**Background**

Makers of small drug batches fill ready-to-use vials. The greatest contamination risk in that work is an operator reaching in through gloves. They need a robotic aseptic filling isolator cell without glove ports, which opens, fills, closes and returns nested vials by itself.

**Goals**

- Handle lidded tubs of 260 × 230 × 100 mm, up to 3 kg, holding vials 16 mm across.
- Seat press-on caps with at least 50 N and at most 110 N each, on vials that differ by 1 mm in height.
- Keep two closure supplies on line. Each is refilled from a vessel holding 15 kg, docked by one person while the chamber stays closed.
- Pass tubs in and out without opening the chamber to the room.
- Give downward air of 0.36 to 0.54 m/s at working level (EU GMP Annex 1 guidance), and at least 20 Pa over the room.
- Let air filters be changed from outside the sterile space.

**Constraints**

- Six cells a year.
- Floor area 8.5 × 3.5 m with closure vessels docked; clear room height 3.3 m; total mass under 6 t.
- Tubs are loaded by hand at 0.8 to 1.0 m above the floor.
- The cell reaches its room in sections no longer than 5.5 m and no higher than 2.3 m.
- Supply is 400 V three-phase, 9.5 kW.
- All inner surfaces meet hydrogen peroxide before each batch.
- Closure vessels dock on transfer ports of nominal size 190. The single-use filling path arrives in a sterile bag on a port of size 105.
- The building's exhaust air connections are given.
- The maker is a stainless steel fabricator with a small machine shop. It makes no dies or moulds for this product, and nothing may be welded at the customer's site.

The designer's answer:

**What has to move, and how far**

A tub enters at one end, loses its lid and liner, is emptied and refilled vial by vial, and leaves at the other end. Caps arrive from two places along the front. The tub's lid is peeled about 5.8 m from the stand where filling begins.

A six-axis arm of handy size reaches 600 mm from shoulder to wrist. A chain of fixed arms would need about five of them, with a handover between each. A conveyor through the chamber could carry tubs, but could not peel lids, open ports or fetch caps. I put one arm on a linear track with 5600 mm of stroke along the rear wall. Its thrust of 200 N on roughly 50 kg gives 4 m/s², so it reaches 1 m/s in a quarter of a second.

A second, fixed arm fills and caps. The tub's stand is 877 mm from it, out of reach, so a third machine holds the tub for it. That handler has only vertical rotary axes and a lift. Its bearings carry the tub's weight, and its rotary motors only accelerate it.

**Fifteen joints from three drive units**

The two arms and the handler have 15 rotary axes. Each gets the same kind of cartridge: hollow strain-wave reducer, frameless motor, brake, encoder and ring-shaped drive. There are five large, three medium and seven small ones.

I rate the arms at 3.5 kg, above the 3 kg tub. On a level fork the load sits 200 mm from axis 5: 3.5 × 9.81 × 0.2 = 6.9 N m. Fork, peeler and gripper add about 1.3 N m. A small 50:1 unit gives 7 N m, so axes 4 and 5 take 80:1, which gives 10. Axis 4 also turns the wrist joint that stands beside it, an estimated 2 N m, so 3.5 kg held out on that side asks 10.2, just over its rating. There the limit must come down to 3 kg.

At full stretch the same load acts 0.8 m from axis 2 and asks 27 N m. The links and tools add an estimated 65. That makes 92, slightly over the 87 rated but far under the 204 peak. Tubs are carried within 0.65 m of the axis, where about 92 × 0.65 / 0.8 = 75 N m stays under its rating. Its brake holds 1.3 × 100 = 130 N m.

Most links are milled from 6061 and painted. Castings would need patterns that the maker won't build. At axis 1 the dowels between column and collar carry the torque: 204 N m / 42 mm = 4.9 kN each, or 194 MPa on 5 × 5 mm of aluminium, which yields at about 276. That allows no play, so both holes are reamed together and the pieces stay a pair.

**Pressing caps on unequal vials**

Six rigid pins would put the whole load on the tallest vial. Each pin therefore floats on its own spring of 9.7 N/mm, compressed 6 mm at rest and 10 mm at full travel. That gives 58 to 97 N, and a 1 mm difference in height changes the load by 10 N. Six pins at full travel ask 582 N. The lift's 1.27 N m motor on a 5 mm lead gives about 1400 N.

This lift and the tub handler's hang under the deck, where they are serviced from the base. Each column slides through a bush and a scraper in a fixed sleeve. A bellows would seal better, but its folds are hard to gas and wipe. The price is that up to 300 mm of the handler's column, which has stood below the scraper, rises into the chamber. Each sleeve, 375 mm high, therefore needs a second scraper at its foot, so that this length never drops into the base, and peroxide fed in between the two while the column moves, because the bush hides part of it.

**Closures through a slanted port**

A port on top of the cell would mean lifting vessels over the filters. A level port would not empty. Mine leans 35° from upright in the front of each of two towers, so caps run down into a hopper feeder.

A trolley carries each canister. About 80 kg moves on its lift, or 780 N. Friction in the mast, from the overhung load, adds an estimated 250, against 1400 available. A self-locking hand screw draws the canister onto the port. At 4 mm a turn, its 360 mm stroke takes 90 turns, which is slow, but one person can do it and it can't run back.

**A shell that is tight and still comes apart**

The deck is 15 mm 316 plate, tapped for the track with blind holes. How far it tilts under a moving arm is still to be worked out. Chamber walls are 3 mm 316, the ceiling 5 mm. Frames and most outer skins are 304, as are the end skins that close the locks and the pocket that lets the small door swing into the first tower's side. The shell's sheets are laser-cut, and bent on a brake where needed, which needs no dedicated tools and lets every opening differ.

The deck stands at 850 mm, which puts a tub's rails at 902 mm. Each end has a lock with an inner and an outer shutter, of which only one opens at a time.

The shell parts just past the first tower into lengths of 4.96 and 2.48 m. Twenty-four M8 bolts draw it together, and a 5 mm silicone gasket is squeezed to 4 mm. Filters, fans and roof are screwed on above, so each section is 2.06 m high.

**Air**

Six fans push 5200 m³/h through three diffusers of 1.08 m² each: 5200 / 3600 / 3.23 = 0.45 m/s. Air drawn off only at the sides would sweep across open vials, so a third of it leaves by slots in the deck under the filling zone. The rest leaves by three ducts. The six main filters seal in gel on welded knife edges, and are changed from above the ceiling.

**Cables and the filling path**

Each robot has one cable to its foot. From there, three cores run through the hollow shafts from drive to drive, inside a guard tube that turns with the output. Cables and hoses that cross the joint between the sections need plugs there, which are still to be chosen.

The product hoses run from the pump up a closed duct, 94 mm square inside, which passes a 75 mm filter capsule. They then enter through the small port. They never touch the electrical base.

**Building and servicing it**

Frames, decks, walls and towers are welded first. The two arms are built up from their feet on the bench. One is screwed over its deck opening, the other onto the track, which goes in before the ceilings are welded on. The tub handler's lift is hung under the deck as a unit, and its arm, also built on the bench, is set on the column. The two sections are then bolted together, and the air plant, panels and roofs are screwed on. On site only bolting, screwing and plugging in are repeated. Five guard-locked glass doors reach the arms and hoppers.

**Check against the brief**

- Tubs of 260 × 230 × 100 mm with 16 mm vials: met, with a smallest opening of 270 × 210 mm and pockets of 17 mm.
- Tubs up to 3 kg: met by the handler's rating of 3 kg, but not yet shown for the port arm. Axis 4 is the tightest, at about 9.2 of its 10 N m with a 3 kg tub held out to the side; part of that is estimated, so it is to be tested. If it asks more than 10, tubs must not be held out on that side.
- Cap force of 50 to 110 N: met, at 58 to 97 N over the pins' whole travel, or 52 to 107 N with a spring tolerance of 10%.
- Two closure supplies of 15 kg, docked by one person: met for the load, which is the trolleys' rating. Whether 15 kg of a given cap fits the canister's 38 litres, how freely caps run, and how hard a loaded trolley is to push, is to be tested.
- Tubs through closed locks: met, as one of each lock's two shutters is always shut.
- Air of 0.36 to 0.54 m/s: met at the diffusers, at 0.45. I estimate only about 0.27 m/s at the weigh cell. In the infeed lock, where the liner comes off, 220 m³/h over 0.76 m² give 0.08. So at working level it is missed, subject to measurement. To reach 0.45, larger filters and a larger diffuser must blow two thirds more over the filling zone (0.45 / 0.27 = 1.67), the lock needs a diffuser too, and as much more must be drawn off; whether the building's exhaust takes it is to be asked. The fans' extra power must come off the 48 V supply's limit.
- Overpressure of 20 Pa: the valves are set for 30; to be tested.
- Air filters changed from outside: met, except for the small outlet filter in the lid peeler. The buyer is to be asked whether a rear door will do for it, between batches.
- Floor area: met, at 7.54 × 3.07 m over handles and docked trolleys. An open rear door reaches 1.15 m behind the cell; the buyer is to be asked whether that room is free.
- Height: met, at 3.0 m.
- Mass under 6 t: estimated at 5 t; to be weighed.
- Loading height: met, at 0.90 m.
- Sections: height met, at 2.06 m. Length missed: both shells comply, but the track is one unit 5.9 m long, and with it in place the longer section measures 6.7 m. It has to come in two lengths, 4.15 and 1.75 m, bolted together at the shell's joint; how rails and seal meet there is to be worked out.
- Power: at the limit, and to be measured. The 48 V supply gives up to 6.0 kW, the 24 V loads 0.85, fans 1.4, and heater and peroxide unit 0.7. With supply losses that is about 9.5 kW. If it measures more, the 48 V supply must be limited further.
- Peroxide: missed on what rises from below the scrapers; otherwise to be tested, above all on the sliding columns and the bare aluminium of the anvils and arm columns.
- Transfer ports: met, with a 190 mm door seat for the vessels and a 105 mm bayonet for the filling path.
- Six cells a year: not shown; the shop's welding and milling hours per cell are to be worked out.
- No dies or moulds, and no site welding: met.

**Open points**

The model that follows still lacks these, and all four hold up its release:

- gassed sleeves
- stronger air over the filling zone and in the infeed lock
- a divided track
- plugs for cables and hoses at the joint

design.py (build123d, millimetres) builds the pieces and their assembly, and ends with product, the parts list, where each made piece names the folder of its shop programs. Its other words: bodies: what moves as one, the first standing still; joins: how the copies of a body hold; joints: a tree, each at 0 in the pose drawn; stops: copies that meet at the end of a range; loops: pins that close a linkage; couples: gears, screws, belts and cables; springs: their two ends; cables: drawn only; order: each copy with the way it comes from, and how far; show: about six seconds of the product at work; prop: only held or worked on; yearly: how many are made in a year; spec: the ratings, loads, sizes and flows of such a product; drives: what moves each axis; tools: tool points with their payload; tolerances: datums, sizes and fits that matter, by piece. Part 1 of 8:

FILE: design.py
"""Gloveless robotic filling isolator: a stainless cell with two closure towers, two six-axis arms, a tub handler, a stopper station and two canister trolleys."""
import math
from collections import defaultdict, namedtuple
from functools import cache

from build123d import *


# Levels above the floor
PLINTH, BELT_LOW, DECK, BELT_TOP, CEILING, ROOF, HEIGHT = 105, 690, 850, 1130, 2005, 2915, 3000
DECK_T = 15

# Screws: clearance hole, counterbore and coarse pitch for each size
CLEAR = {3: 3.4, 4: 4.5, 5: 5.5, 6: 6.6, 8: 9}
COUNTERBORE = {3: 6, 4: 7.5, 5: 9.5, 6: 11, 8: 14}
PITCH = {3: 0.5, 4: 0.7, 5: 0.8, 6: 1, 8: 1.25, 10: 1.5, 12: 1.75, 16: 2}
CAP_HEAD = {3: 5.5, 4: 7, 5: 8.5, 6: 10, 8: 13}  # ISO 4762
BUTTON_HEAD = {3: 5.7, 4: 7.6, 5: 9.5, 6: 10.5, 8: 14}  # ISO 7380
SLIP, BOND, PRESS, LEAD_IN = 0.04, 0.02, 0.02, 0.5
O_RING_GAP = 2.4  # squeezes a 3 mm cord by 20%
CLINCH_HOLE, CLINCH_NUT = 8.7, (11, 4)  # self-clinching nut M6: its hole, and its body and height


def link_rim(r0, length, r1, stations):
    """Screw places round a link: one at each end, and a pair at each station along the tangents."""
    s = (r0 - r1) / length
    sides = [(x + (r0 - s * x) * s, way * (r0 - s * x) * math.sqrt(1 - s * s)) for x in stations for way in (1, -1)]
    return [(-r0, 0), (length + r1, 0), *sides]


def circle(pcd, count, start=0):
    return [(pcd / 2 * math.cos(math.radians(start + 360 * k / count)), pcd / 2 * math.sin(math.radians(start + 360 * k / count))) for k in range(count)]


def grid(across, along, x=0, y=0):
    return [(x + i * across / 2, y + j * along / 2) for i in (-1, 1) for j in (-1, 1)]


# Joint cartridges in three sizes. z = 0 is the reducer's output face, and the cartridge lies below it
Size = namedtuple("Size", "name ring out thick wave stator rotor stack can ring_m ring_pcd ring_screw out_m out_pcd out_screw count dowel shell edge dome ratio rated peak")
LARGE = Size("Large", 110, 84, 26, 58, 76, 37, 26, 84, 5, 99, 40, 6, 72, 16, 6, 5, 130, 8, 32, 100, 87, 204)
MEDIUM = Size("Medium", 90, 68, 22, 46, 60, 33, 20, 68, 4, 80, 35, 5, 50, 16, 6, 5, 104, 6, 16, 80, 44, 96)
SMALL = Size("Small", 70, 52, 18, 34, 48, 27, 14, 55, 3, 62, 25, 4, 40, 12, 4, 3, 80, 4, 10, 50, 7, 23)
SMALL_80 = SMALL._replace(ratio=80, rated=10, peak=30)
MOUTH, SEAL_W, RING_FRONT = -3, 5, -9  # the link's face, the lip seal in it, the reducer's ring behind that
SHIELD_T, FLANGE_T, END_WALL, WINDING_ROOM = 6, 4, 8, 5
RECESS, SEAT_WALL, CABLE_HOLE, DOWEL_L = 2, 6, 16, 10  # the seat of the driven link
SLOT_TRAVEL = 1  # of the dowel along the seat's radial slot
JOURNAL, BEARING_D, BEARING_W, INNER_RING, OUTER_RING = 17, 26, 5, 19.9, 23.1  # 6803
BEARING_SEAT, WAVE_GAP = BEARING_D + BOND, 0.7  # H7; the rear bearing floats against a wave spring
REDUCER_PILOT = 2  # depth and width of the register that centres the motor shield in the reducer
ROTOR_SEAT, HUB_SEAT, ENCODER_SEAT, SHAFT_BORE, GUARD_D, GUARD_BORE = 20, 16, 15, 12, 11, 8.5
BRAKE_D, BRAKE_T, BRAKE_PCD, BOARD_GAP, BOARD_D, BOARD_T, BOARD_PARTS = 52, 11, 43, 16, 54, 1.6, 5
LEAD_AT, LEAD_D, LEAD_HOLE = (-20.5, 0), 4.2, 4.5  # three phases of 1.5 mm2
SOCKET_AT, CORE_D, CORE_SPREAD = 20, 2.7, 1.6  # from a socket, each core turns into the shaft on three diameters or more
COVER_RIM, COVER_SPIGOT, COVER_CORD = 3, 7, 2


def ring_back(s):
    return RING_FRONT - s.thick


def seat_level(s):
    return ring_back(s) - SHIELD_T - FLANGE_T


def ring_head(s):
    """The level of the ring screws' heads, whose tips go nearly two diameters into the link."""
    return seat_level(s) - 2 * s.ring_m + 0.5 + s.ring_screw


def can_floor(s):
    return ring_back(s) - END_WALL - s.stack - WINDING_ROOM


def can_back(s):
    return can_floor(s) - END_WALL


def can_room(s):
    return s.can + 1


def ring_holes(s):
    return circle(s.ring_pcd, s.count, 180 / s.count)


def out_holes(s):
    return circle(s.out_pcd, s.count, 180 / s.count)


def dowel_angle(s):
    return 22.5 if s.name == "Small" else 0


def dowel_hole(s):
    return circle(s.out_pcd, 1, dowel_angle(s))


def cover_holes(s):
    return circle(s.shell - 2 * s.edge - 8, 3, 60)


BRAKE_HOLES = circle(BRAKE_PCD, 3)

# Six-axis arm
ARM_AT = (-2010, 450)
AXIS_1, AXIS_2, LOW_AXIS_2 = 275, 690, 530  # output face of axis 1, and axis 2 of the two arms, above the pedestal's foot
UPPER_ARM, FOREARM, TO_FLANGE, SIDE_OFFSET = 290, 310, 70, 20
ARM_RANGES = [(-180, 180), (-127.5, 127.5), (-142.5, 142.5), (-270, 270), (-122.5, 133.5), (-270, 270)]  # from upright
ARM_SPEEDS = [287, 287, 431, 410, 320, 700]
ARM_POSES = [(38, 76, 92, 0, 12, -90), (-12, 30, 100, 0, 50, -90)]
PEDESTAL_D, PEDESTAL_BORE, PEDESTAL_PCD, PEDESTAL_DECK_HOLE = 140, 96, 122, 80
CAP_TOP, CAP_NECK, CAP_PCD, CAP_PILOT = 100, 90, 126, 134  # above the output face
COLUMN_BEARING, COLUMN_BEARING_Z = (60, 66, 72, 78, 10), 76  # 6812 in the cap, which shares the arm's moment with the reducer's bearing
COLUMN_D, COLUMN_BORE, COLUMN_FOOT, COLUMN_PCD = 60, 24, 92, 42
COLLAR_D, COLLAR_T, COLLAR_PCD = 90, 28, 76
COLUMN_DOWELS, COLLAR_DOWELS, KEY_DOWEL = circle(COLUMN_PCD, 2, 45), circle(COLLAR_PCD, 2), (LARGE.dowel, DOWEL_L)  # carry the torque of axis 1
SHOULDER_DOWEL_HOLE, DOWEL_POSITION = KEY_DOWEL[0] + 0.02, 0.02  # the shoulder slips onto the collar's dowels
SHOULDER_OUT, SHOULDER_BACK, SHOULDER_FOOT = 92, -124, 68
UPPER_ENDS, UPPER_T, LINK_EDGE, LINK_WALL, LID_T = (58, 48), 38, 6, 14, 3
UPPER_LID_HOLES = (UPPER_ENDS[0] - 10, UPPER_ARM, UPPER_ENDS[1] - 10, (20, 145, 270))
FOREARM_LINE = SIDE_OFFSET - SHOULDER_OUT  # in the elbow's frame
AXIS_4, ELBOW_BACK, ELBOW_NOSE = 140, -118, 112
HUB_L, HUB_BORE, HUB_FLAT, HUB_PAD_AT, PAD = 80, 48, 32, 42, (28, 34)
HUB_HOLE_DEEP = 8  # the cover's holes end short of the hub's flat
AXIS_5, WRIST_SIDE, YOKE_BACK, YOKE_END = FOREARM - AXIS_4, 40, -88, 34
YOKE_L = AXIS_5 - HUB_PAD_AT
YOKE_LID_HOLES = (SMALL.shell / 2 - 7.5, YOKE_L, YOKE_END - 7.5, (30, 100))
FLANGE_FACE, FLANGE_D, ISO_PCD, ISO_PILOT = 8, 58, 31.5, 20  # ISO 9409-1-31.5-4-M5
ISO_SCREWS, ISO_PIN = circle(ISO_PCD, 4, -22.5), circle(ISO_PCD, 1, 202.5)  # the pin lies midway between two screws
PILOT_SEAT, PILOT_L = 16, 6
AXIS_6, WRIST_BACK, WRIST_BORE, WRIST_PLUG_FACE = TO_FLANGE - FLANGE_FACE, -98, 68, -38
TOOL_T, TOOL_REACH, NEEDLE_D, NEEDLE_L, NEEDLE_PITCH = 6, 70, 3, 110, 26
NEEDLES = [(TOOL_REACH, side * NEEDLE_PITCH / 2) for side in (1, -1)]
GRIPPER_X, GRIPPER, FINGER_TIP, FINGER_T, GRIP_SPAN, GRIP_GAP = -72, (48, 72, 70), 150, 6, (12, 44), 20  # takes 13 mm closures to 42.4 mm vials
GRIPPER_SCREWS, FIXED_FINGER, GROMMET_D = [(0, -20), (0, 20)], -16, 10
GRIPPER_SEAT = Pos(GRIPPER_X, 0) * Rot(0, 0, -90)  # its narrow side and its fixed finger lead, so that it passes the stopper column
CARRIER, CARRIER_PLAY, CARRIER_T, MAGNET_D, MAGNET_AT = (12, 36), 0.2, 5, 12, (TOOL_REACH - 20, 0)  # the needles' carrier
CARRIER_PINS, CARRIER_PIN, CARRIER_LUG = [(MAGNET_AT[0], side * 16) for side in (1, -1)], 3, (24, 18, 24)  # two dowels key it on the tool bar
PEELER_X, PEELER, CUP, CUP_PITCH = 52, (44, 130, 62), (30, 28), 80  # under the port arm's fork; two cups hold 70 N, and a warmed lid peels at about 15
PEELER_SCREWS = [(PEELER_X, side * CUP_PITCH / 2) for side in (1, -1)]
TAB_BACK, TAB_OUT, TAB_L, TAB_SEAT_Z = 14, 50, 62, 42  # the port arm's gripper points to its fork's left, and leaves the way free that the fork is drawn back
TAB_FRAME = Pos(-TAB_BACK, 0) * Rot(0, 0, 90)
TAB_SEAT = TAB_FRAME * Pos(-TAB_OUT, 0, TAB_SEAT_Z) * Rot(0, -90, 0)

# The port arm's track along the rear wall
TRACK_Y, TRACK_SPAN, TRACK_AT, TRACK_W, TRACK_H, RUNNER_L, RUNNER_TOP, TRACK_PLATE_T = 920, (-6560, -960), -3880, 150, 45, 240, 65, 15
TRACK_SCREWS = [(-6600 + 1140 * k, TRACK_Y + side * 62) for k in range(6) for side in (1, -1)]
TRACK_WAYS, TRACK_PLATE_SCREWS, TRACK_FOOT = [(-3700, TRACK_Y), (-3740, TRACK_Y)], grid(196, 120), 6
TRACK_HOLE_DEEP = 12  # blind, with 1.5 of the gas-tight deck left under the drill's point

# Lifts under the deck
HANDLER_AT, STATION_AT = (-1378, 540), (-1630, 340)
SLEEVE_D, SLEEVE_H, SLEEVE_BORE, SLEEVE_PCD, SLEEVE_FOOT_PCD, BUSH_D, BUSH_L, SCRAPER_L = 150, 375, 114, 138, 130, 122, 50, 8
LIFT_COLUMN_D, LIFT_COLUMN_WALL, LIFT_COLUMN_L, STOPPER_COLUMN_L, LIFT_COLUMN_PCD = 110, 10, 793, 893, 100
LIFT_SCREW_AT, GUIDES, GUIDE_D, SHAFT_THREAD, BUSHING_D = (0, 100), [(-52, 100), (52, 100)], 20, 25, 32
LIFT_PLATE, LIFT_PLATE_T, LIFT_GAP, GUIDE_SEAT = (-73, -85, 73, 150), 20, 440, 4
CARRIAGE_T, CARRIAGE_LEVEL, STOP_COLLAR_T = 60, -236, 15
FOOT_D, FOOT_H, FOOT_SCREWS, FOOT_SCREW_Z = 130, 32, (30, 150, 270), 20
HANDLER_STROKE, STATION_RAISED, STATION_STROKE = (-150, 150), -8, (-120, 120)  # raised, the pins stand 239 over the anvils, and the gripper needs 190
SCREW_D, SCREW_LEAD, NUT_D, NUT_L, NUT_FLANGE, NUT_FLANGE_T, NUT_PCD = 16, 5, 28, 30, 52, 10, 40
END_BEARING = (12, 17.1, 22.9, 28, 8)  # 6001, which steadies a column lift's screw at its top: bore, inner ring, outer ring's bore, outside, width
THRUST_BEARING = (12, 25, 33, 42, 25)  # ZKLN 1242, a preloaded pair of 60 degree angular-contact rows: 24 kN static either way, against 4.3 kN at the motor's peak
END_SEAT, THRUST_SEAT = END_BEARING[3] + BOND, THRUST_BEARING[3] - 0.01  # H7, J6
END_FLOAT = 2  # room over the top bearing, whose outer ring slides in its seat, so that the fixed bearing alone locates the screw
SCREW_THREAD, SCREW_TAIL = (-THRUST_BEARING[4], -35), -50  # M12 x 1 for the lock nut
MOTOR_PILOT, MOTOR_PCD, MOTOR_SHAFT, MOTOR_L, MOTOR_SOCKET = 50, 70, (14, 30), 135, -80  # the 60 flange of a 400 W servo motor
ANVIL_WAY = 16  # through the top plate, to back the screw's end while its fixed bearing is pressed on
LANTERN_D, LANTERN_L, COUPLING_AT = 86, 83, (-36, -68)  # the two shaft ends stand 3 apart
MOTOR_HOLES, NUT_HOLES = circle(MOTOR_PCD, 4, 45), circle(NUT_PCD, 4, 45)
LANTERN_GRIP, MOTOR_SEAT = 65, Pos(0, 0, -LANTERN_L) * Rot(0, 0, 22.5)  # the motor has its own screws, between the lantern's
LOCK_THREAD = {"male": True, "d": 12, "pitch": 1, "from": [0, 0, SCREW_THREAD[0]], "to": [0, 0, SCREW_THREAD[1]]}
LIFT_FORCE, LIFT_PEAK = 1400, 4300  # 1.27 and 3.8 N m on a lead of 5, at 90%

# Tub handler
HEAD_COLLAR, HEAD_BACK, HEAD_FRONT, HEAD_HALF, HEAD_CORNER = 32, -95, 225, 73, 25
HEAD_LEVELS = (92, 197, 225)  # tops of base, head and lid
HEAD_SCREWS, HEAD_LID_SCREWS = grid(120, 116), grid(HEAD_FRONT - HEAD_BACK - 22, 70, (HEAD_FRONT + HEAD_BACK) / 2)
HANDLER_ELBOW, HANDLER_FOREARM, HANDLER_FOREARM_T, HANDLER_ENDS = 170, 250, 88, (52, 43)
HANDLER_POSE, HANDLER_RANGES, HANDLER_SPEEDS = (10, 82, -92), ((-170, 170), (-110, 110), (-140, 140)), (180, 250, 400)  # the wrist reaches from 250 to 420
HANDLER_LID_HOLES = (42, HANDLER_FOREARM - 85, 36.5, (80,))
FORK_L, FORK_GAP, FORK_PRONG, FORK_THROAT, FORK_CENTRE = 290, 204, 22, 76, 200
FORK_DRAW = 215  # drawn back so far, the fork is 7 clear of a tub

# Stopper station and tub stands
TABLE, TABLE_T, COMB, COMB_T, PIN_L = (380, 190), 15, (304, 110), 10, 60
ANVIL, ANVIL_AT, ANVIL_SCREWS, LANE_PITCH, POCKET = (76, 80, 86), 116, [(0, -30), (0, 30)], 24, (17, 15)
PIN_D, PIN_TRAVEL, PIN_STEM = 13, 4, (6, 40, 9.5)  # each pin floats on a shoulder screw: diameter, shoulder and thread
PIN_SPRING, PIN_SPRING_L = (1.6, 10, 10, 36), PIN_STEM[1] - COMB_T  # wire, outside, active coils, free length: 58 N at rest and 97 N at 4 mm, so that vials 1 mm apart in height differ by 10 N
PINS = [(side * (ANVIL_AT + k * LANE_PITCH), 0) for side in (1, -1) for k in (-1, 0, 1)]  # over the anvils' pockets
CELL_SIZE, CELL_AT = (78, 90, 180), (-2230, 700)  # the weigh cell stands apart under open filter air, with a lane for each needle
TUB, TUB_FOOT, TUB_RIM = (260, 230, 100), (220, 190), 4
HIGH_STAND, HIGH_POST, LOW_POST = (-1150, 620), 344, 90  # for the vials' tub, and for the closures' tubs at the feeders
SHAKER_AT, SHAKER, SHAKER_TOP, SHAKER_STROKE = (-1690, 705), (160, 100, 80), 96, 1.5  # spreads and flips the caps for the gripper
POST_D, POST_SCREWS, TUB_TRAY_T, SEAL_WASHER_T = 60, [(-18, 0), (18, 0)], 6, 1.5
TROUGH, TROUGH_Z, FEEDER_BASE = (160, 760, 50), 260, 220  # under a tower's port
HOPPER, HOPPER_SILL, HOPPER_GATE = (270, 330, 650), 395, 16  # width, length and top over the deck

# Cell. x = 0 is the right end, y = 0 the main front
LENGTH, DEPTH, SKIN, PANEL_T, PANEL_DEEP, SEAM = 7446, 1100, 3, 2, 30, 3
MODULES = (0, -793, -1960, -3165, -3660)  # seams of the main front
Tower = namedtuple("Tower", "name x deep port")  # right side, depth, and the port from that side
NEAR, FAR = Tower("Near", -3660, 520, -740), Tower("Far", -5750, 420, -370)
TOWER_W, TOWER_STEP, TOWER_BASE_W, BELT_PROUD = 1000, 110, 1140, 30
INSET, TUBE, SECTION, LEG_FOOT, FOOT_PLATE_T, LOW_RAIL = 2 * SKIN, 60, 2478, 50, 16, 60  # frames
SECTIONS = [-INSET - k * SECTION for k in range(4)]
RAIL_L, CROSS_L = SECTION - 2 * TUBE, DEPTH - 2 * INSET - 2 * TUBE
CEILING_T, PANEL_GAP, CHAMBER_Y = 5, 8, 80

SPLIT, JOINT_GAP, JOINT_GASKET_T, JOINT_BAR, JOINT_PITCH = SECTIONS[2], 4, 5, (40, 960, 8), 180  # the frames meet, and leave the gasket a squeeze of 20%
JOINT_HOLES = [(0, (k - 2.5) * JOINT_PITCH) for k in range(6)]
JOINT_SEATS = [*[Pos(y, (DECK - DECK_T + CEILING) / 2) for y in (-JOINT_BAR[0] / 2, DEPTH + JOINT_BAR[0] / 2)],
               *[Pos(DEPTH / 2, z) * Rot(0, 0, 90) for z in (CEILING + JOINT_BAR[0] / 2, DECK - DECK_T - TUBE - JOINT_BAR[0] / 2)]]  # front, rear, ceiling and frame

# Upper panels, trim and plinth
UPPER_H, PANEL_SEAL_L = ROOF - CEILING - PANEL_GAP, TOWER_W - 4 * SKIN
FIELD_Z, FIELD_PITCH, FIELD_COUNT, FIELD_HOLE, FIELD_STEP = 2657, 250, 15, 10, 16
UPPER_SCREW_IN, PANEL_LUG, LATCH_Z = 90, (68, 55, 20), 42
TRIM_H, TRIM_STEP = (HEIGHT - ROOF - SKIN) / 2, 1  # two courses, the upper one set back
PLINTH_SEAMS, PLINTH_SCREWS = (-770, -2515), [(x, 45) for x in (-85, -690, -850, -1650, -2600, -3560)]

# Base covers: width, top, level of the screws, half distance of the handles, their level
Cover = namedtuple("Cover", "w top lock spread handle")
COVER_LOW, COVER_TOP, HANDLE_D = PLINTH + 1, BELT_LOW - SEAM, 10
OUTFEED_COVER, NARROW_COVER = Cover(770, 720, 695, 255, 520), Cover(373, COVER_TOP, 572, 75, 395)
WIDE_COVER, MIDDLE_COVER = Cover(860, COVER_TOP, 572, 325, 400), Cover(650, COVER_TOP, 572, 155, 405)
UNIT_COVER, PUMP_COVER = Cover(512, COVER_TOP, 660, 200, 0), Cover(495, COVER_TOP, 660, 0, 0)
TOWER_COVER, END_COVER, REAR_COVER = Cover(780, COVER_TOP, 610, 300, 420), Cover(DEPTH - 2 * SKIN, 720, 695, 330, 520), Cover(SECTION / 2, COVER_TOP, 572, 400, 400)
FRONT_COVERS = [("Outfeed cover", OUTFEED_COVER), ("Unit cover", UNIT_COVER), ("Narrow cover", NARROW_COVER), ("Wide cover", WIDE_COVER), ("Middle cover", MIDDLE_COVER), ("Pump cover", PUMP_COVER)]
COVER_X = [-sum(c.w for _, c in FRONT_COVERS[:k]) - cover.w / 2 for k, (_, cover) in enumerate(FRONT_COVERS)]
TOWER_COVER_X = -690
HANDLE_PATH = [(0, -55, 0), (0, -55, 40), (0, 55, 40), (0, 55, 0)]
UNIT_OPENING, PUMP_OPENING, SWITCH_AT, POCKET_DEEP = (-1207, 205, -902, 547), (-3530, 340, -3230, 595), (-3325, 268), 130
HOSE_DUCT_AT, HOSE_DUCT, HOSE_DUCT_LEAN = (-3475, 68), 100, 17  # from the pump's pocket up into the niche, both on the room's side; it passes a 75 mm filter capsule
HOSE_DUCT_FOOT = PUMP_OPENING[3] + PANEL_T
HOSE_DUCT_RISE = DECK - DECK_T - HOSE_DUCT_FOOT
HOSE_DUCT_TOP = (HOSE_DUCT_AT[0], HOSE_DUCT_AT[1] + HOSE_DUCT_RISE * math.tan(math.radians(HOSE_DUCT_LEAN)))
LAMP_AT, LAMP = (-3715, 1935), (50, 110, 30)  # the signal lamp on the near tower

# Windows and openings: x0, z0, x1, z1
RECESS_Z, RECESS_NOSE, RECESS_CUT = (1143, 1848), -2045, 85
BIG_OPENING, SMALL_OPENING, WINDOW_R = (-1932, 1183, -870, 1780), (-3655, 1240, -2690, 1752), 90
SKIN_SEAM, NICHE_X, NICHE_START, NICHE_TOP, TOWER_RECESS = -2570, -3760, -3300, 1880, (-395, 1135, 1862)
NICHE_NECK = 75  # so far the niche's side rises to the ceiling, before the diffuser
NICHE_OPENING, INNER_WINDOW = (*SMALL_OPENING[:2], NICHE_START - 5, SMALL_OPENING[3]), (NICHE_START + 25, *SMALL_OPENING[1:])  # behind the small door: the open niche, and a fixed pane before the chamber
NARROW_WINDOW = (-502, 1200, -440, 1706)  # y0, z0, y1, z1 in the tower's side
REAR_WINDOW, REAR_SEAM = (1090, 1183, 1783), -2090
Rear = namedtuple("Rear", "name right w panes doors")  # with the middles of its fixed panes and of its doors, which lie behind the feeders
REAR_WALLS = [Rear("Short rear wall", 0, -REAR_SEAM, [-1445], []), Rear("Long rear wall", REAR_SEAM, REAR_SEAM - SPLIT - JOINT_GAP / 2, [-2735], [-4130]),
              Rear("Infeed rear wall", SPLIT - JOINT_GAP / 2, LENGTH + SPLIT - JOINT_GAP / 2, [], [-6050])]
REAR_DOORS = [x for wall in REAR_WALLS for x in wall.doors]
HATCH, HATCH_GAP, OUTFEED = (-715, 1176, -70, 1783), 6, (-590, DECK, -310, 1100)
OUTFEED_STRIP = (723, 804)
OUTFEED_X = -455

# The two locks. Each has an inner and an outer shutter, of which only one opens at a time, and its own peroxide nozzle, filter fan and exhaust valve.
PARTITIONS, PASS_Y, PASS, INFEED, LOCK_WALL_Y = (MODULES[1], FAR.x - TOWER_W), 770, (420, 550), (270, 210), 330
LOCK_VENTS, LOCK_VENT, INFEED_STOP = [(-130, 560), (-7120, 250)], (160, 120, 400), (300, 1300)
BELT_LUG, BELT_SCREW_Z = (25, BELT_PROUD - PANEL_T), 1110
BELT_SCREWS = {"Long belt panel": (-925, -1979, -3033), "Short belt panel": (-3300, -3495)}  # through the face at the top, and through the flange below

# Air handling. Six fans draw 5200 m3/h in by the perforated fields and blow it through the ceiling filters, so that it falls at 0.45 m/s
# from the diffusers. Six small filter fans add 220 m3/h each: over both feeders, in both gaps between the diffusers, and in both locks.
# The filling zone's 1740 m3/h leave straight down, by two rows of slots in the deck, two troughs and a return unit in the base.
# The rest leaves over the deck by three ducts, at 7 m/s, and the valves hold the chamber 30 Pa above the room.
EXHAUSTS, DUCT_D, DUCT_FOOT, EXHAUST_D, SPIGOT_D = [(-2750, 260), (-4700, 275), (-6470, 20)], 280, 120, 340, 250
EXHAUST_SCREWS, LOCK_VENT_SCREWS = grid(300, 300), grid(136, 136)
RETURN_ROWS, RETURN_FIRST, RETURN_PITCH, RETURN_COUNT, RETURN_SLOT = (155, 792), -2330, 80, 19, (15, 100)
RETURN_SLOTS = [(RETURN_FIRST + k * RETURN_PITCH, round(RETURN_SLOT[1] / math.sqrt(1 + 1.3 * (k / (RETURN_COUNT - 1)) ** 2))) for k in range(RETURN_COUNT)]  # shorter where the trough sucks harder, so that all draw alike
RETURN_TROUGH, RETURN_LANES, RETURN_END, RETURN_OUTLET = (1800, 170, 150), (165, 825), -560, (240, 120)
RETURN_UNIT_W, RETURN_LEVELS, RETURN_SPIGOT = 300, (350, DECK - DECK_T - RETURN_TROUGH[2]), (360, 540)
RETURN_X = RETURN_END - RETURN_UNIT_W / 2
FILTER, FILTER_T, FILTER_Y, HOOD_H, DIFFUSER_H = (762, 610), 70, 590, 150, 110
AIR_AT, FAN_SIZE, FAN_PCD = (-1615, -3723, -5880), (400, 260), 420
CLAMP_T, STUD_BOSS, HOOD_STUD_L, FILTER_BORDER = 6, (20, 60, 10), 300, 25
GEL_CHANNEL, GEL_IN, KNIFE_H = (12, 15), 13, 12  # width and depth of a filter's gel channel, and its middle from the filter's edge
KNIFE_LINE = [side / 2 - GEL_IN for side in FILTER]
FILTER_FAN, FILTER_FAN_MOUTH, FILTER_FAN_RIM = (340, 550, 330), (280, 480), 7
FILTER_FANS = [(-400, 700), (-2760, 770), (-4680, 760), (-7120, 700), *[(t.x + t.port, 345 - t.deep) for t in (NEAR, FAR)]]
FILTER_FAN_SCREWS = grid(FILTER_FAN[0] - 20, FILTER_FAN[1] - 20)
HOOD_STUDS, DIFFUSER_EAR = grid(2 * FILTER[0] + 26, FILTER[1] + 50), 6  # the filters slide out between the hood's studs
BULKHEADS, BULKHEAD_W = (-720, -2430, -2560, -4900, -5040, -6800), 960
BULKHEAD_SCREWS = [(-22, 350), (-22, -350)]
BULKHEAD_FEET = [(y, BELT_LUG[0] / 2) for _, y in BULKHEAD_SCREWS]

# Large glass door
GLASS, GLASS_T, DOOR_SEAL = (-1950, 1168, -852, 1795), 12, (14, 6)
SEAL_SWELL = (1, 2.5)  # how far the large door's seal is squeezed, and the small door's at each face
BIG_HINGE, BIG_HINGE_LEVELS, HINGE_HALF, HINGE_SCREWS = (-835, 50), (1347, 1607), 57, [(24, -35), (24, 35)]
LOCK_AT, LOCK_SCREWS, FITTING_T = (-1955, 1480), [(-25, -35), (-25, 35)], 18
STAY_FROM, STAY_TO, STAY_Y, STAY_Z, STAY_TUBE, STAY_SCREWS = -1564, -1090, 45, 1816, 420, [(-96, 0), (-26, 0)]
DOOR_FIXINGS = [*[(BIG_HINGE[0] + x, level + z) for level in BIG_HINGE_LEVELS for x, z in HINGE_SCREWS], *[(LOCK_AT[0] + x, LOCK_AT[1] + z) for x, z in LOCK_SCREWS], *[(STAY_FROM + x, STAY_Z) for x, _ in STAY_SCREWS]]
HINGE_BOLTS, LOCK_BOLTS, STAY_BOLTS = [(-72, -35), (-72, 35)], [(60, -35), (60, 35)], [(-35, -75), (35, -75)]  # through the glass, into pads behind it
GLASS_BOLTS = [*[(BIG_HINGE[0] + x, level + z) for level in BIG_HINGE_LEVELS for x, z in HINGE_BOLTS], *[(LOCK_AT[0] + x, LOCK_AT[1] + z) for x, z in LOCK_BOLTS], *[(STAY_TO + x, STAY_Z + z) for x, z in STAY_BOLTS]]
DOOR_MIDDLE, LOCK_LEAD = (BIG_OPENING[0] + BIG_OPENING[2]) / 2, (RECESS_NOSE, sum(RECESS_Z) / 2 - 50)
DIFFUSER_SCREWS = [(x + along, y) for x, y in grid(1200, FILTER[1] + 180) for _, along in HINGE_SCREWS]  # into pads under the ceiling

# A service door in each tower's left side, beside its hopper, with the large door's hinges and lock. Sizes in the large door's frame
TOWER_OPENING, TOWER_GLASS, TOWER_OPENING_R, TOWER_HINGE_IN = (BIG_OPENING[2] - 310, *BIG_OPENING[1:]), (GLASS[2] - 346, *GLASS[1:]), 40, 47
TOWER_LOCK_AT = (-1100, GLASS[3] + 5)  # over the glass
TOWER_FIXINGS, TOWER_BOLTS = [[*hinges[:4], *[(TOWER_LOCK_AT[0] + z, TOWER_LOCK_AT[1] - x) for x, z in lock]] for hinges, lock in ((DOOR_FIXINGS, LOCK_SCREWS), (GLASS_BOLTS, LOCK_BOLTS))]
TOWER_LEAD, TOWER_LEAD_DOWN = (TOWER_LOCK_AT[0], TOWER_LOCK_AT[1] + 80), (-1290, CHAMBER_Y + 30)
TOWER_DOORS = {t: Pos(t.x - TOWER_W, TOWER_HINGE_IN - t.deep) * Rot(0, 0, -90) * Pos(-BIG_HINGE[0], -CHAMBER_Y) for t in (NEAR, FAR)}

# Small framed door
SMALL_DOOR, SMALL_DOOR_T, SMALL_DOOR_OFF, PANE_T, PANE_LAP = (-3715, 1150, -2565, 1847), 12, 25, 10, 15
SMALL_HINGE, SMALL_HINGE_LEVELS, SMALL_HINGE_SCREWS = (-2553, -31), (1260, 1740), [(19, -30), (19, -10)]
SMALL_DOOR_FIXINGS = [(SMALL_HINGE[0] + x, level + z) for level in SMALL_HINGE_LEVELS for x, z in SMALL_HINGE_SCREWS]
DOOR_HANDLE_AT, DOOR_SWITCH_AT = (-3688, 1475), (-3090, 1185)
DOOR_SWITCH, DOOR_SWITCH_PLAY, DOOR_SWITCH_WAY = (34, 24, 20, 4), 0.2, (DOOR_SWITCH_AT[0] + 45, DOOR_SWITCH_AT[1])  # the switch sits on the skin, inside the door's seal, and faces its magnet across 5
CATCH_AT, CATCH, HINGE_POST, WALL_PAD, HAND_HOLE_DOWN = (-3683, 1480), (20, 80, SMALL_DOOR_OFF / 2), (40, 25), (30, 100, 15), 180

# Hatches, rails and what sits in the base
STUD_BASE, STUD_MELT = 16, 0.02
HATCH_STUDS, BOX_HATCH, BOX_DEEP, BOX_LOCK, BOX_HINGES = grid(600, 560), (-450, 245, -70, 545), 25, (-105, 395), (290, 505)
BOX_LUG_PLAY = 0.2  # the box hatch is screwed tight on a lug, which is let through the tower's base and welded
Way = namedtuple("Way", "name at screws stop belt entry")  # all three have the infeed's rails
RAIL_LENGTH, RAIL_HOLES = 520, (-245, 40, 220)
TUB_WAYS = [Way("Outfeed", Pos(OUTFEED_X, 60), RAIL_HOLES[1:], True, 150, (0, -1, 0)), Way("Lock", Pos(OUTFEED_X, 660), RAIL_HOLES, False, 50, (0, 0, 1)),
            Way("Infeed", Pos(-7120, PASS_Y) * Rot(0, 0, -90), RAIL_HOLES, False, 50, (0, -1, 0))]
CONVEYOR, CONVEYOR_DRUM, CONVEYOR_WAY = (90, -330, 110, 53), (40, 83), 45  # between the rails: width, ends, height
TUB_RAILS, TUB_RAIL, WEAR_T, END_BAR_AT, END_BAR = (-80, 80), 40, 12, RAIL_HOLES[0], (250, 25, 16)
PROBE_AT, WALL_UNIT_SCREWS = (420, 1500), [(-60, 0), (60, 0)]
TUB_TOP = CONVEYOR[3] + TUB[2]  # over the deck
HEATER, HEATER_X, HEATER_GAP, BRIDGE = (230, 260, 60), -7265, 10, (340, 160)
KEEPER, KEEPER_X, KEEPER_GAP = (150, 110, 200), -6980, 5  # hold a tub's rim down while its lid is peeled
TUB_GUIDE, TUB_GUIDE_X, TUB_GUIDE_TOP, TUB_GUIDE_LEAD = (140, 97, 610), -7100, 68, (100, 120)  # leg, lip and length; they gather a tub from 25 off centre to 1.2
WASTE_AT, WASTE_L, WASTE_CURB = (-6520, 560), 160, 10  # takes lids and liners
SHUTTER_POST, SHUTTER_DEEP, SHUTTER_SILL, SHUTTER_STROKE, SHUTTER_LEAF = 45, 30, 3, 560, (PASS[0] + 36, PASS[1] + 20, 10)
SHUTTER_SCREWS, SHUTTER_HOLE = grid(PASS[0] + 64, 800, 0, 500), 7  # ISO 273 coarse for M6

# Ways for hoses and cables
HOSE_HOLE, TWIN_PITCH, RISER_D, RISER_AT, LIGHT_WAY = 16, 5, 30, (-150, 1000), (0, 395)
HEATER_WAY, STOP_WAY, DOOR_WAYS, NOZZLES = (-7360, 1000), (-7350, INFEED_STOP[0]), [(-2120, 71), (-2150, 71)], [(-2380, 700), (-5200, 700), (-7100, 450), (-200, 700)]
HOSE_HOOKS, HOSE_HOOK_Z, HOSE_HOOK = (-3000, -2300), 1800, [(0, 0, 0), (0, 0, 385), (0, 50, 385)]
FEEDERS_AT = [(t.x + t.port, 5 - t.deep + FEEDER_BASE) for t in (NEAR, FAR)]
FEEDER_STANDS, FEEDER_WAYS = [[(x, y + along) for x, y in FEEDERS_AT] for along in (TROUGH[1] - FEEDER_BASE + 30, 50)]
WEIGH_WAY, SHUTTER_WAYS = (CELL_AT[0], CELL_AT[1] + 28), [(-430, 1005), (PARTITIONS[1] - 100, 1005), (-225, 440), (-7340, 540)]
BELT_WAYS, REAR_LOCK_WAYS = [tuple((way.at * Pos(0, way.belt + CONVEYOR_WAY)).position)[:2] for way in TUB_WAYS], [(x + 330, 1020) for x in REAR_DOORS]
SHAKER_WAY, LAMP_WAY, TOWER_LOCK_WAYS = (SHAKER_AT[0], SHAKER_AT[1] - 28), (-3780, -450), [tuple((at * Pos(*TOWER_LEAD_DOWN)).position)[:2] for at in TOWER_DOORS.values()]
DECK_SEALS = {"Cable seal": [HEATER_WAY, *TRACK_WAYS], "Small cable seal": [*DOOR_WAYS, WEIGH_WAY, STOP_WAY, *SHUTTER_WAYS, *FEEDER_WAYS, *BELT_WAYS, *REAR_LOCK_WAYS, *TOWER_LOCK_WAYS, SHAKER_WAY, LAMP_WAY]}
SWITCH_SCREWS, PUMP_SCREWS = [(-28, 0), (28, 0)], grid(170, 110)
SHELF_T = 6
UNIT_FRONT, UNIT_SCREWS, UNIT_BODY = (272, 317), grid(240, 200, 0, -42), (320, 380, 437)
UNIT_AT, SHELF_Z = ((UNIT_OPENING[0] + UNIT_OPENING[2]) / 2, 366), LOW_RAIL + TUBE + SHELF_T
UNIT_FEET = [(-175, 200), (175, 200)]

# Controls on a shelf in the base: name, size, place
CONTROL_X, CONTROL_W = -3050, 960
CONTROL_HOOD, HOOD_SPAN, HOOD_PORT = (900, 434), (150, 1080), (860, 180, 1045, 230)  # a roof and two sides; the base covers close its ends
CONTROL_HOOD_SCREWS = grid(CONTROL_W - 24, 800, 0, sum(HOOD_SPAN) / 2)
CONTROLS = [("Contactor", (55, 90, 95), (-350, 250)), ("Motor supply", (200, 260, 110), (-130, 330)), ("Control supply", (110, 130, 125), (-350, 500)), ("Safety controller", (70, 120, 110), (-350, 750)),
            ("Machine controller", (180, 130, 120), (-130, 750)), ("Lift drive", (50, 150, 150), (150, 250)), ("Lift drive", (50, 150, 150), (300, 250)), ("Fuse block", (140, 70, 70), (220, 800)),
            ("Circuit breakers", (160, 80, 75), (-150, 570)), ("Lift drive", (50, 150, 150), (400, 250)),  # the third of these drives runs the track
            ("Contactor", (55, 90, 95), (-280, 250)), ("Contactor", (55, 90, 95), (60, 480))]  # two in series for the motors, and one for the auxiliaries
EARTH_AT = (-420, 120)
BOARD, BOARD_AT, STANDOFF_L = (130, 80), (220, 620), 12
BOARD_HOLES = grid(BOARD[0] - 10, BOARD[1] - 10)
BOARD_INLET, BOARD_COIL, BOARD_OUTLETS = (-55, -3), (-25, -29), [(x, 30) for x in (0, 20, 40)]

# Transfer ports
PORT_Z, PORT_TILT, PORT_FACE = 1464, 35, 225  # tilt from upright; face along the axis
PORT_PLATE_AT, PORT_PLATE, PORT_PLATE_T, STUB_D, STUB_L, PORT_D, PORT_RIM = (60, 1520), (525, 630), 8, 254, 205, 240, 270
PORT_SEAT, PORT_HINGE, PORT_SWING, MOUTH_R = (95, 104), (135, 130), 120, 75  # the door's cone, and its hinge inside the tower
SMALL_PORT, SMALL_PORT_SCREWS, NICHE_PORT = (150, 230), circle(200, 4, 45), Pos(-200, 1370)
SMALL_PORT_HINGE, SMALL_PORT_SWING = (132, -62), 100  # it stands open while the filling path runs through it
BAYONET_D = 105
BAYONET = {"d": BAYONET_D, "pitch": 6, "from": [0, 0, 20], "to": [0, 0, 5]}  # the lugs' ramps, as a thread

# Console
SWIVEL_AT, SWIVEL_SCREWS, SWIVEL_WAY, POST_AT, CONSOLE_TUBE, POST_TOP = (-3880, -690, 380), grid(70, 170), (34, 0), (-3260, -934), 48, 1560
CONSOLE_REACH, CONSOLE_TURN = math.dist(SWIVEL_AT[:2], POST_AT), math.degrees(math.atan2(POST_AT[1] - SWIVEL_AT[1], POST_AT[0] - SWIVEL_AT[0]))
CONSOLE_PATH = [(40, 0, 0), (CONSOLE_REACH, 0, 0), (CONSOLE_REACH, 0, POST_TOP - SWIVEL_AT[2])]
SCREEN_X, BRACKET_Z, BRACKET_W, BRACKET_T, DESK_SLOPE = -3320, 1312, 260, 5, 37.5
UPPER_SCREEN, LOWER_SCREEN, VESA, STOP_AT = (520, 445, 67, 30), (520, 280, 45, 4), grid(200, 100), (-100, -52)  # width, height, depth, rim

# Canister trolleys. Origin on the floor under the mast, y toward the tower
TROLLEY_OFF, BUFFER, BUFFER_AT = 1010, (20, 30), (45, 0)
FORK_X, FORK_SECTION, FORK_SPAN, FORK_TOP, FORK_WALL, ROLLER_D, ROLLER_Y = 230, (70, 54), (-35, 715), 67, 4, 60, 665
TABLE_Z, MAST_TABLE_T, MAST_TABLE = 400, 10, (-262, -210, 262, 46)
REAR_LEG, REAR_LEG_L, REAR_LEG_Z, CASTOR_Y, CASTOR_D = 60, 280, 195, -280, 125  # a wheel swings 4 clear of the battery box
BATTERY_BOX, BATTERY, BATTERY_Y = (-185, -195, 100, 44), (300, 110, 180), -112  # side, back, floor, front
BALLAST, BALLAST_AT = (140, 70, 100), [(-110, 7), (110, 7)]  # keeps a loaded trolley upright at 10 degrees with its lift at the top
LID_SCREWS = [(side * (BATTERY_BOX[0] + PANEL_T + BELT_LUG[0] / 2), 250) for side in (1, -1)]
MAST, MAST_SLOT, MAST_TOP, DRIVE_BOX = (140, 70), 16, 1994, (-205, 1200, 1270)
MAST_FOOT = TABLE_Z + MAST_TABLE_T
MAST_CAP_T, MAST_SPIGOT, MAST_POCKET, MAST_CAP_SCREWS = 6, 16, (58, 26, 12), [(-10, -8), (10, -8)]  # the cap is screwed on from both sides, so that the carriage comes out
MAST_SIDES = [Rot(0, 0, turn) * Rot(90, 0, 0) * Pos(0, 0, MAST[0] / 2) for turn in (90, -90)]
SLIDE_LEVELS, SLIDE_SHELF_T, SLIDE_PAD_T, SLIDE_PLAY, TONGUE_T, TONGUE_EYE = (1200, 1700), 10, 20, 0.3, 12, (120, 60)
TROLLEY_STROKE = (MAST_FOOT + BUFFER[1] - SLIDE_LEVELS[0] + SLIDE_PAD_T, MAST_TOP - BUFFER[1] - SLIDE_LEVELS[1] - SLIDE_PAD_T)
ARM_TUBE, ARM_X, ARM_Z, ARM_SPAN = 40, 170, 1455, (100, 830)
GRIP_PATH = [(-200, -85, -190), (-200, 0, 0), (200, 0, 0), (200, -85, -190)]
GRIP_D, GRIP_WALL, GRIP_Z, PENDANT_X, LEAD_Z = 25, 2, 1180, 110, 830

# Cradle and canister: z along the canister's axis from the port's face, y across it toward the tower
BEAM_Y, CRADLE_ENDS, CRADLE_PLATE_T, RAIL_AT, DOCK_STROKE, DOCK_LEAD = -345, (60, 750), 10, [(-100, -285), (100, -285)], 360, 4
THRUST_T = 2  # the flange of the bush that carries the canister's weight
STRUT, STRUT_Y, SADDLE_LEVELS, SADDLE_T, SADDLE_BUSH = 30, (500, 370), (275, 375), 15, 24
CANISTER_D, CANISTER_T, NECK_D, CONE_SPAN, SHELL_TOP, LID_H = 340, 2, 194, (70, 260), 560, 70
FLANGE_L, RIM_D, RIM_T, RIM_GASKET, RIM_SCREWS = 30, 396, 6, 2, circle(368, 6)  # the lid comes off for filling
TIE_AT, KNOB_AT, KNOB_THREAD, LUG_T, DOCK_SWITCH_AT = [(-55, -250), (55, -250)], [(-100, -185), (100, -185)], 25, 10, (55, -285)
CAGE_ROD, CAGE_STAND, CAGE_LEVELS, CAGE_ANGLES, CAGE_SPAN = 12, 36, (320, 450), (-20, 35, 90, 145, 200), (290, 480)
CAGE_BOW = [(0, 0, CAGE_SPAN[0]), (CAGE_STAND, 0, CAGE_SPAN[0]), (CAGE_STAND, 0, CAGE_SPAN[1]), (0, 0, CAGE_SPAN[1])]
CAGE_RING_R, TOP_RING_R, TOP_POST_L = CANISTER_D / 2 + CAGE_STAND + CAGE_ROD, 130, 150


# ---------------------------------------------------------------- features that many pieces share
LOW = (Align.CENTER, Align.CENTER, Align.MIN)

def outline(corners, plane=Plane.XY):
    """A face through corners (u, v); a third value rounds the corner, or chamfers it if negative."""
    turning = sum(a[0] * b[1] - a[1] * b[0] for a, b in zip(corners, [*corners[1:], corners[0]]))
    with BuildSketch(plane) as sketch:
        Polygon(*[c[:2] for c in (corners if turning > 0 else corners[::-1])], align=None)
        for u, v, size in [c for c in corners if len(c) > 2 and c[2]]:
            corner = sketch.vertices().sort_by_distance((u, v, 0))[0]
            fillet(corner, size) if size > 0 else chamfer(corner, -size)
    return sketch.sketch


def spin(corners, mode=Mode.ADD):
    """Revolves a half section (radius, z) about Z."""
    revolve(outline(corners, Plane.XZ), Axis.Z, mode=mode)


def band(outer, inner, z0, z1, mode=Mode.ADD):
    """A ring or disc about Z, by its diameters."""
    spin([(inner / 2, z0), (outer / 2, z0), (outer / 2, z1), (inner / 2, z1)], mode)


def raise_up(face, z0, z1, mode=Mode.ADD):
    """Extrudes a face of the XY plane from z0 to z1."""
    extrude(face.moved(Pos(0, 0, z0)), z1 - z0, dir=(0, 0, 1), mode=mode)


def box_face(x0, y0, x1, y1, radius=0):
    return outline([(x0, y0, radius), (x1, y0, radius), (x1, y1, radius), (x0, y1, radius)])


def block(x0, y0, x1, y1, z0, z1, radius=0, mode=Mode.ADD):
    raise_up(box_face(x0, y0, x1, y1, radius), z0, z1, mode)


def window(x0, y0, x1, y1, radius=0, at=Location()):
    """An opening through a sheet that lies in the XY plane of a frame."""
    extrude(box_face(x0, y0, x1, y1, radius).moved(at), 21, both=True, mode=Mode.SUBTRACT)


def folded(path, t, bend=1):
    """The section of a folded sheet, which lies to the left of the path; inside radii are `bend` thicknesses."""
    ways = [(Vector(*b) - Vector(*a)).normalized() for a, b in zip(path, path[1:])]
    near, far = [], []
    for point, before, after in zip(path, [ways[0], *ways], [*ways, ways[-1]]):
        across = Vector(-before.Y - after.Y, before.X + after.X) * (t / (1 + before.dot(after)))
        turn = before.cross(after).Z
        radii = (0, 0) if abs(turn) < 1e-9 else ((bend + 1) * t, bend * t) if turn > 0 else (bend * t, (bend + 1) * t)
        near.append((*point, radii[0]))
        far.append((point[0] + across.X, point[1] + across.Y, radii[1]))
    return outline(near + far[::-1])


def tray(w, h, deep, t, open_right=False):
    """A panel with its face on z = 0, centred, and return flanges toward -Z that leave the corners open.
    Where a tray must be tight, its corners are welded shut, which is not drawn"""
    edge = 2 * t
    across = [(-w / 2, -deep), (-w / 2, 0), (w / 2 - edge, 0)] if open_right else [(-w / 2, -deep), (-w / 2, 0), (w / 2, 0), (w / 2, -deep)]
    extrude(Plane.XZ * folded(across[::-1], t), h / 2 - edge, both=True)
    extrude(Plane.YZ * folded([(h / 2, -deep), (h / 2, 0), (-h / 2, 0), (-h / 2, -deep)], t), w / 2 - edge, both=True)


def box_tube(size, length, wall=3, mitre=0):
    """Square tube along Z from z = 0; a mitre raises its far end toward +X."""
    r, rise = size / 2, size / 2 * math.tan(math.radians(mitre))
    block(-r, -r, r, r, 0, length + rise, wall + 1)
    block(wall - r, wall - r, r - wall, r - wall, 0, length + rise, 1, Mode.SUBTRACT)
    if mitre:
        split(bisect_by=Plane((0, 0, length), z_dir=(-rise, 0, r)), keep=Keep.BOTTOM)


def bent(corners, radius, d, wall=0):
    """Rod or tube through corners, with one bend radius."""
    with BuildLine(mode=Mode.PRIVATE) as path:
        FilletPolyline(*corners, radius=radius)
    with BuildSketch(Plane(corners[0], z_dir=Vector(corners[1]) - Vector(corners[0]))) as section:
        Circle(d / 2)
        if wall:
            Circle(d / 2 - wall, mode=Mode.SUBTRACT)
    sweep(section.sketch, path.wire())


def link_face(r0, length, r1):
    """Two rounds on X, joined by their tangents."""
    s = (r0 - r1) / length
    c = math.sqrt(1 - s * s)
    a, b = (r0 * s, r0 * c), (length + r1 * s, r1 * c)
    with BuildSketch() as sketch:
        with BuildLine():
            ThreePointArc(a, (-r0, 0), (a[0], -a[1]))
            Line((a[0], -a[1]), (b[0], -b[1]))
            ThreePointArc((b[0], -b[1]), (length + r1, 0), b)
            Line(b, a)
        make_face()
    return sketch.sketch


def bores(d, points, z0, z1, at=Location(), mode=Mode.SUBTRACT):
    """Round holes (or pins) at points of a frame, from z0 to z1 along its Z."""
    with Locations(*[at * Pos(x, y, min(z0, z1)) for x, y in points]):
        Cylinder(d / 2, abs(z1 - z0), align=LOW, mode=mode)


def pins(d, points, z0, z1, at=Location()):
    bores(d, points, z0, z1, at, Mode.ADD)


def tapped(d, points, z0, z1, male=False):
    """The threads of a bought unit."""
    return [{"male": male, "d": d, "pitch": PITCH[d], "from": [x, y, z0], "to": [x, y, z1]} for x, y in points]


CENTRE = [(0, 0)]
FLIP = Rot(180, 0, 0)


# ---------------------------------------------------------------- standard parts
@cache
def make_cap_screw(d, length):
    with BuildPart() as screw:
        spin([(0, -length), (d / 2, -length), (d / 2, 0), (CAP_HEAD[d] / 2, 0), (CAP_HEAD[d] / 2, d), (0, d)])
        with BuildSketch(Plane.XY.offset(d)):
            RegularPolygon(0.45 * d, 6)
        extrude(amount=-d / 2, mode=Mode.SUBTRACT)
    return screw.part


@cache
def make_button_screw(d, length):
    with BuildPart() as screw:
        spin([(0, -length), (d / 2, -length), (d / 2, 0), (BUTTON_HEAD[d] / 2, 0), (BUTTON_HEAD[d] / 2, 0.1 * d), (0.45 * d, 0.55 * d), (0, 0.55 * d)])
        with BuildSketch(Plane.XY.offset(0.55 * d)):
            RegularPolygon(0.35 * d, 6)
        extrude(amount=-0.3 * d, mode=Mode.SUBTRACT)
    return screw.part


@cache
def make_flat_screw(d, length):
    with BuildPart() as screw:
        spin([(0, -length), (d / 2, -length), (d / 2, -0.62 * d), (1.12 * d, 0), (0, 0)])
    return screw.part


def make_nut(d, flats, height):
    with BuildPart() as nut:
        with BuildSketch():
            RegularPolygon(flats / 2, 6, major_radius=False)
            Circle(d / 2, mode=Mode.SUBTRACT)
        extrude(amount=height)
    return nut.part


def make_lock_nut(d, flats, height, collar):
    with BuildPart() as nut:
        add(make_nut(d, flats, height))
        band(0.9 * flats, d, height, collar)
    return nut.part


def make_clinch_nut():
    body, height = CLINCH_NUT
    with BuildPart() as nut:
        spin([(3, -0.9), (CLINCH_HOLE / 2, -0.9), (CLINCH_HOLE / 2, 0), (body / 2, 0), (body / 2, height), (3, height)])
    return nut.part


def make_square_plug(size, wall=3):
    """Its soft ribs stand 0.6 over the tube's bore, and are drawn as the shank that they fold into"""
    with BuildPart() as plug:
        block(wall - size / 2, wall - size / 2, size / 2 - wall, size / 2 - wall, -10, 0, 1)
        block(-size / 2, -size / 2, size / 2, size / 2, 0, 3, wall + 1)
    return plug.part


@cache
def make_ring(outer, inner, width):
    """A bearing ring, seal, bush or dowel, standing on z = 0."""
    with BuildPart() as ring:
        band(outer, inner, 0, width)
    return ring.part


@cache
def make_outer_ring(outer, shoulder, inner, width):
    """A ball bearing's outer ring, with the balls and their shields."""
    with BuildPart() as ring:
        band(outer, shoulder, 0, width)
        band(shoulder + 1, inner + 0.1, 0.3, width - 0.3)
    return ring.part


@cache
def make_o_ring(bore, cord):
    with BuildPart() as ring:
        Torus((bore + cord) / 2, cord / 2)
    return ring.part


# ---------------------------------------------------------------- joint cartridge
def cartridge_room(s, back, at=Location()):
    """The stepped bore that takes a cartridge, down to z = back, with the tapped holes of its ring."""
    r, seat = s.ring / 2, seat_level(s)
    section = [(0, MOUTH), (r + LEAD_IN, MOUTH), (r, MOUTH - LEAD_IN), (r, seat), (can_room(s) / 2, seat), (can_room(s) / 2, back), (0, back)]
    with BuildPart(mode=Mode.PRIVATE) as room:
        spin(section)
    add(room.part.moved(at), mode=Mode.SUBTRACT)
    bores(s.ring_m, ring_holes(s), seat, seat - 2 * s.ring_m - 3, at)


def output_seat(s, at=Location(), hole=CABLE_HOLE):
    """The recess, screw holes, dowel slot and cable hole by which a link sits on a reducer's output. The recess centres it, so the slot is radial and only clocks it."""
    bores(s.out, CENTRE, -RECESS, 0, at)
    bores(CLEAR[s.out_m], out_holes(s), 0, SEAT_WALL + 2, at)
    with BuildSketch(mode=Mode.PRIVATE) as slot:
        with Locations(*dowel_hole(s)):
            SlotCenterToCenter(SLOT_TRAVEL, s.dowel + SLIP, rotation=dowel_angle(s))
    extrude(slot.sketch.moved(at), SEAT_WALL + 2, mode=Mode.SUBTRACT)
    bores(hole, CENTRE, 0, SEAT_WALL + 2, at)


def cover_seat(s, at, deep=9):
    """Tapped holes for a round cover, whose frame points out of the link."""
    bores(3, cover_holes(s), 0, -deep, at)


@cache
def make_reducer_ring(s):
    """Circular spline and outer race of the crossed-roller bearing."""
    back = ring_back(s)
    with BuildPart() as ring:
        band(s.ring - SLIP, s.out + 0.06, back, RING_FRONT)
        band(s.out + 2.1, s.out, back + 5.95, back + 10.05, Mode.SUBTRACT)
        band(s.out + 2 * REDUCER_PILOT, s.out, back, back + REDUCER_PILOT, Mode.SUBTRACT)
        bores(CLEAR[s.ring_m], ring_holes(s), back, RING_FRONT)
        bores(COUNTERBORE[s.ring_m], ring_holes(s), ring_head(s), RING_FRONT)
    return ring.part


@cache
def make_reducer_output(s):
    """Flexspline and inner race."""
    back = ring_back(s)
    with BuildPart() as output:
        spin([(GUARD_D / 2, 0), (s.out / 2 - SLIP / 2, 0, -LEAD_IN), (s.out / 2 - SLIP / 2, back + 1), (s.wave / 2 + 0.05, back + 1), (s.wave / 2 + 0.05, back + 10), (GUARD_D / 2, back + 10)])
        band(s.out + 2, s.out - 2, back + 6, back + 10)
        bores(s.out_m, out_holes(s), 0, -13)
        bores(s.dowel, dowel_hole(s), 0, -DOWEL_L / 2)
    return output.part


@cache
def make_wave_generator(s):
    with BuildPart() as wave:
        band(s.wave, HUB_SEAT, ring_back(s) + 1, ring_back(s) + 9)
    return wave.part


@cache
def make_motor_housing(s):
    top, seat, floor, back = ring_back(s) - SHIELD_T, seat_level(s), can_floor(s), can_back(s)
    with BuildPart() as housing:
        spin([(s.stator / 2, top, -LEAD_IN), (s.ring / 2 - 0.1, top, -LEAD_IN), (s.ring / 2 - 0.1, seat, -LEAD_IN), (s.can / 2, seat), (s.can / 2, back, -1), (OUTER_RING / 2, back),
              (OUTER_RING / 2, floor - BEARING_W - WAVE_GAP), (BEARING_SEAT / 2, floor - BEARING_W - WAVE_GAP), (BEARING_SEAT / 2, floor, -0.3), (s.stator / 2 - 1, floor), (s.stator / 2 - 1, floor + 3), (s.stator / 2, floor + 3)])
        bores(CLEAR[s.ring_m], ring_holes(s), top, seat)
        bores(3, BRAKE_HOLES, floor, back)
        bores(LEAD_HOLE, [LEAD_AT], floor, back)
    return housing.part


@cache
def make_motor_shield(s):
    top = ring_back(s)
    back, spigot = top - END_WALL, s.stator / 2 - SLIP / 2
    pilot, nose = s.out / 2 + REDUCER_PILOT - BOND / 2, top + REDUCER_PILOT - 0.2
    with BuildPart() as shield:
        spin([(OUTER_RING / 2, top), (pilot - 1.5, top), (pilot - 1.5, nose), (pilot, nose, -0.3), (pilot, top),
              (s.ring / 2 - SLIP, top, -LEAD_IN), (s.ring / 2 - SLIP, top - SHIELD_T, -LEAD_IN), (spigot, top - SHIELD_T), (spigot, back, -LEAD_IN),
              (BEARING_SEAT / 2, back, -0.3), (BEARING_SEAT / 2, back + BEARING_W), (OUTER_RING / 2, back + BEARING_W)])
        bores(CLEAR[s.ring_m], ring_holes(s), top, back)
    return shield.part


@cache
def make_rotor_shaft(s):
    front, floor, back = ring_back(s), can_floor(s), can_back(s)
    hub, journal, rotor, tail = (HUB_SEAT - BOND) / 2, (JOURNAL + 0.01) / 2, (ROTOR_SEAT - SLIP) / 2, (ENCODER_SEAT - SLIP) / 2
    with BuildPart() as shaft:
        spin([(SHAFT_BORE / 2, front + 9), (hub, front + 9, -LEAD_IN), (hub, front + 1), (journal, front + 1), (journal, front - END_WALL), (rotor, front - END_WALL), (rotor, floor), (journal, floor),
              (journal, back - 3), (hub, back - 3), (hub, back - BRAKE_T - 1), (tail, back - BRAKE_T - 1), (tail, back - BOARD_GAP + 1, -0.3), (SHAFT_BORE / 2, back - BOARD_GAP + 1)])
    return shaft.part


@cache
def make_cable_guard(s):
    """Turns with the output, and keeps the cable off the fast shaft."""
    end, seat = can_back(s) - BOARD_GAP + 1, (GUARD_D - SLIP) / 2
    with BuildPart() as guard:
        spin([(GUARD_BORE / 2, -1), (seat, -1, -0.3), (seat, ring_back(s) + 10), (GUARD_D / 2 - 0.25, ring_back(s) + 10), (GUARD_D / 2 - 0.25, end, -0.3), (GUARD_BORE / 2, end)])
    return guard.part


@cache
def make_stator(s):
    with BuildPart() as stator:
        band(s.stator - SLIP, s.rotor + 1, can_floor(s) + 3, can_floor(s) + 3 + s.stack)
    return stator.part


@cache
def make_rotor(s):
    with BuildPart() as rotor:
        band(s.rotor, ROTOR_SEAT, can_floor(s) + 3, can_floor(s) + 3 + s.stack)
    return rotor.part


@cache
def make_brake():
    with BuildPart() as brake:
        band(BRAKE_D, JOURNAL + 1, -BRAKE_T, 0)
        band(35, JOURNAL, -9.2, -2.8, Mode.SUBTRACT)
        pins(6, BRAKE_HOLES, -BOARD_GAP, -BRAKE_T)
        bores(LEAD_HOLE, [*BRAKE_HOLES, LEAD_AT], -BOARD_GAP, 0)
    return brake.part


@cache
def make_servo_drive():
    """Ring board with the power stage, the encoder's read head and two keyed bus sockets."""
    with BuildPart() as drive:
        band(BOARD_D, SHAFT_BORE + 1, -BOARD_T, 0)
        for side in (1, -1):
            block(-6, side * (SOCKET_AT - 5), 6, side * (SOCKET_AT + 5), -BOARD_PARTS, -BOARD_T)
            block(8, side * 7, 15, side * 15, -BOARD_T - 1.5, -BOARD_T)
        block(-18, -5, -10, 5, -BOARD_T - 2, -BOARD_T)
        bores(CLEAR[3], BRAKE_HOLES, -BOARD_T, 0)
    return drive.part
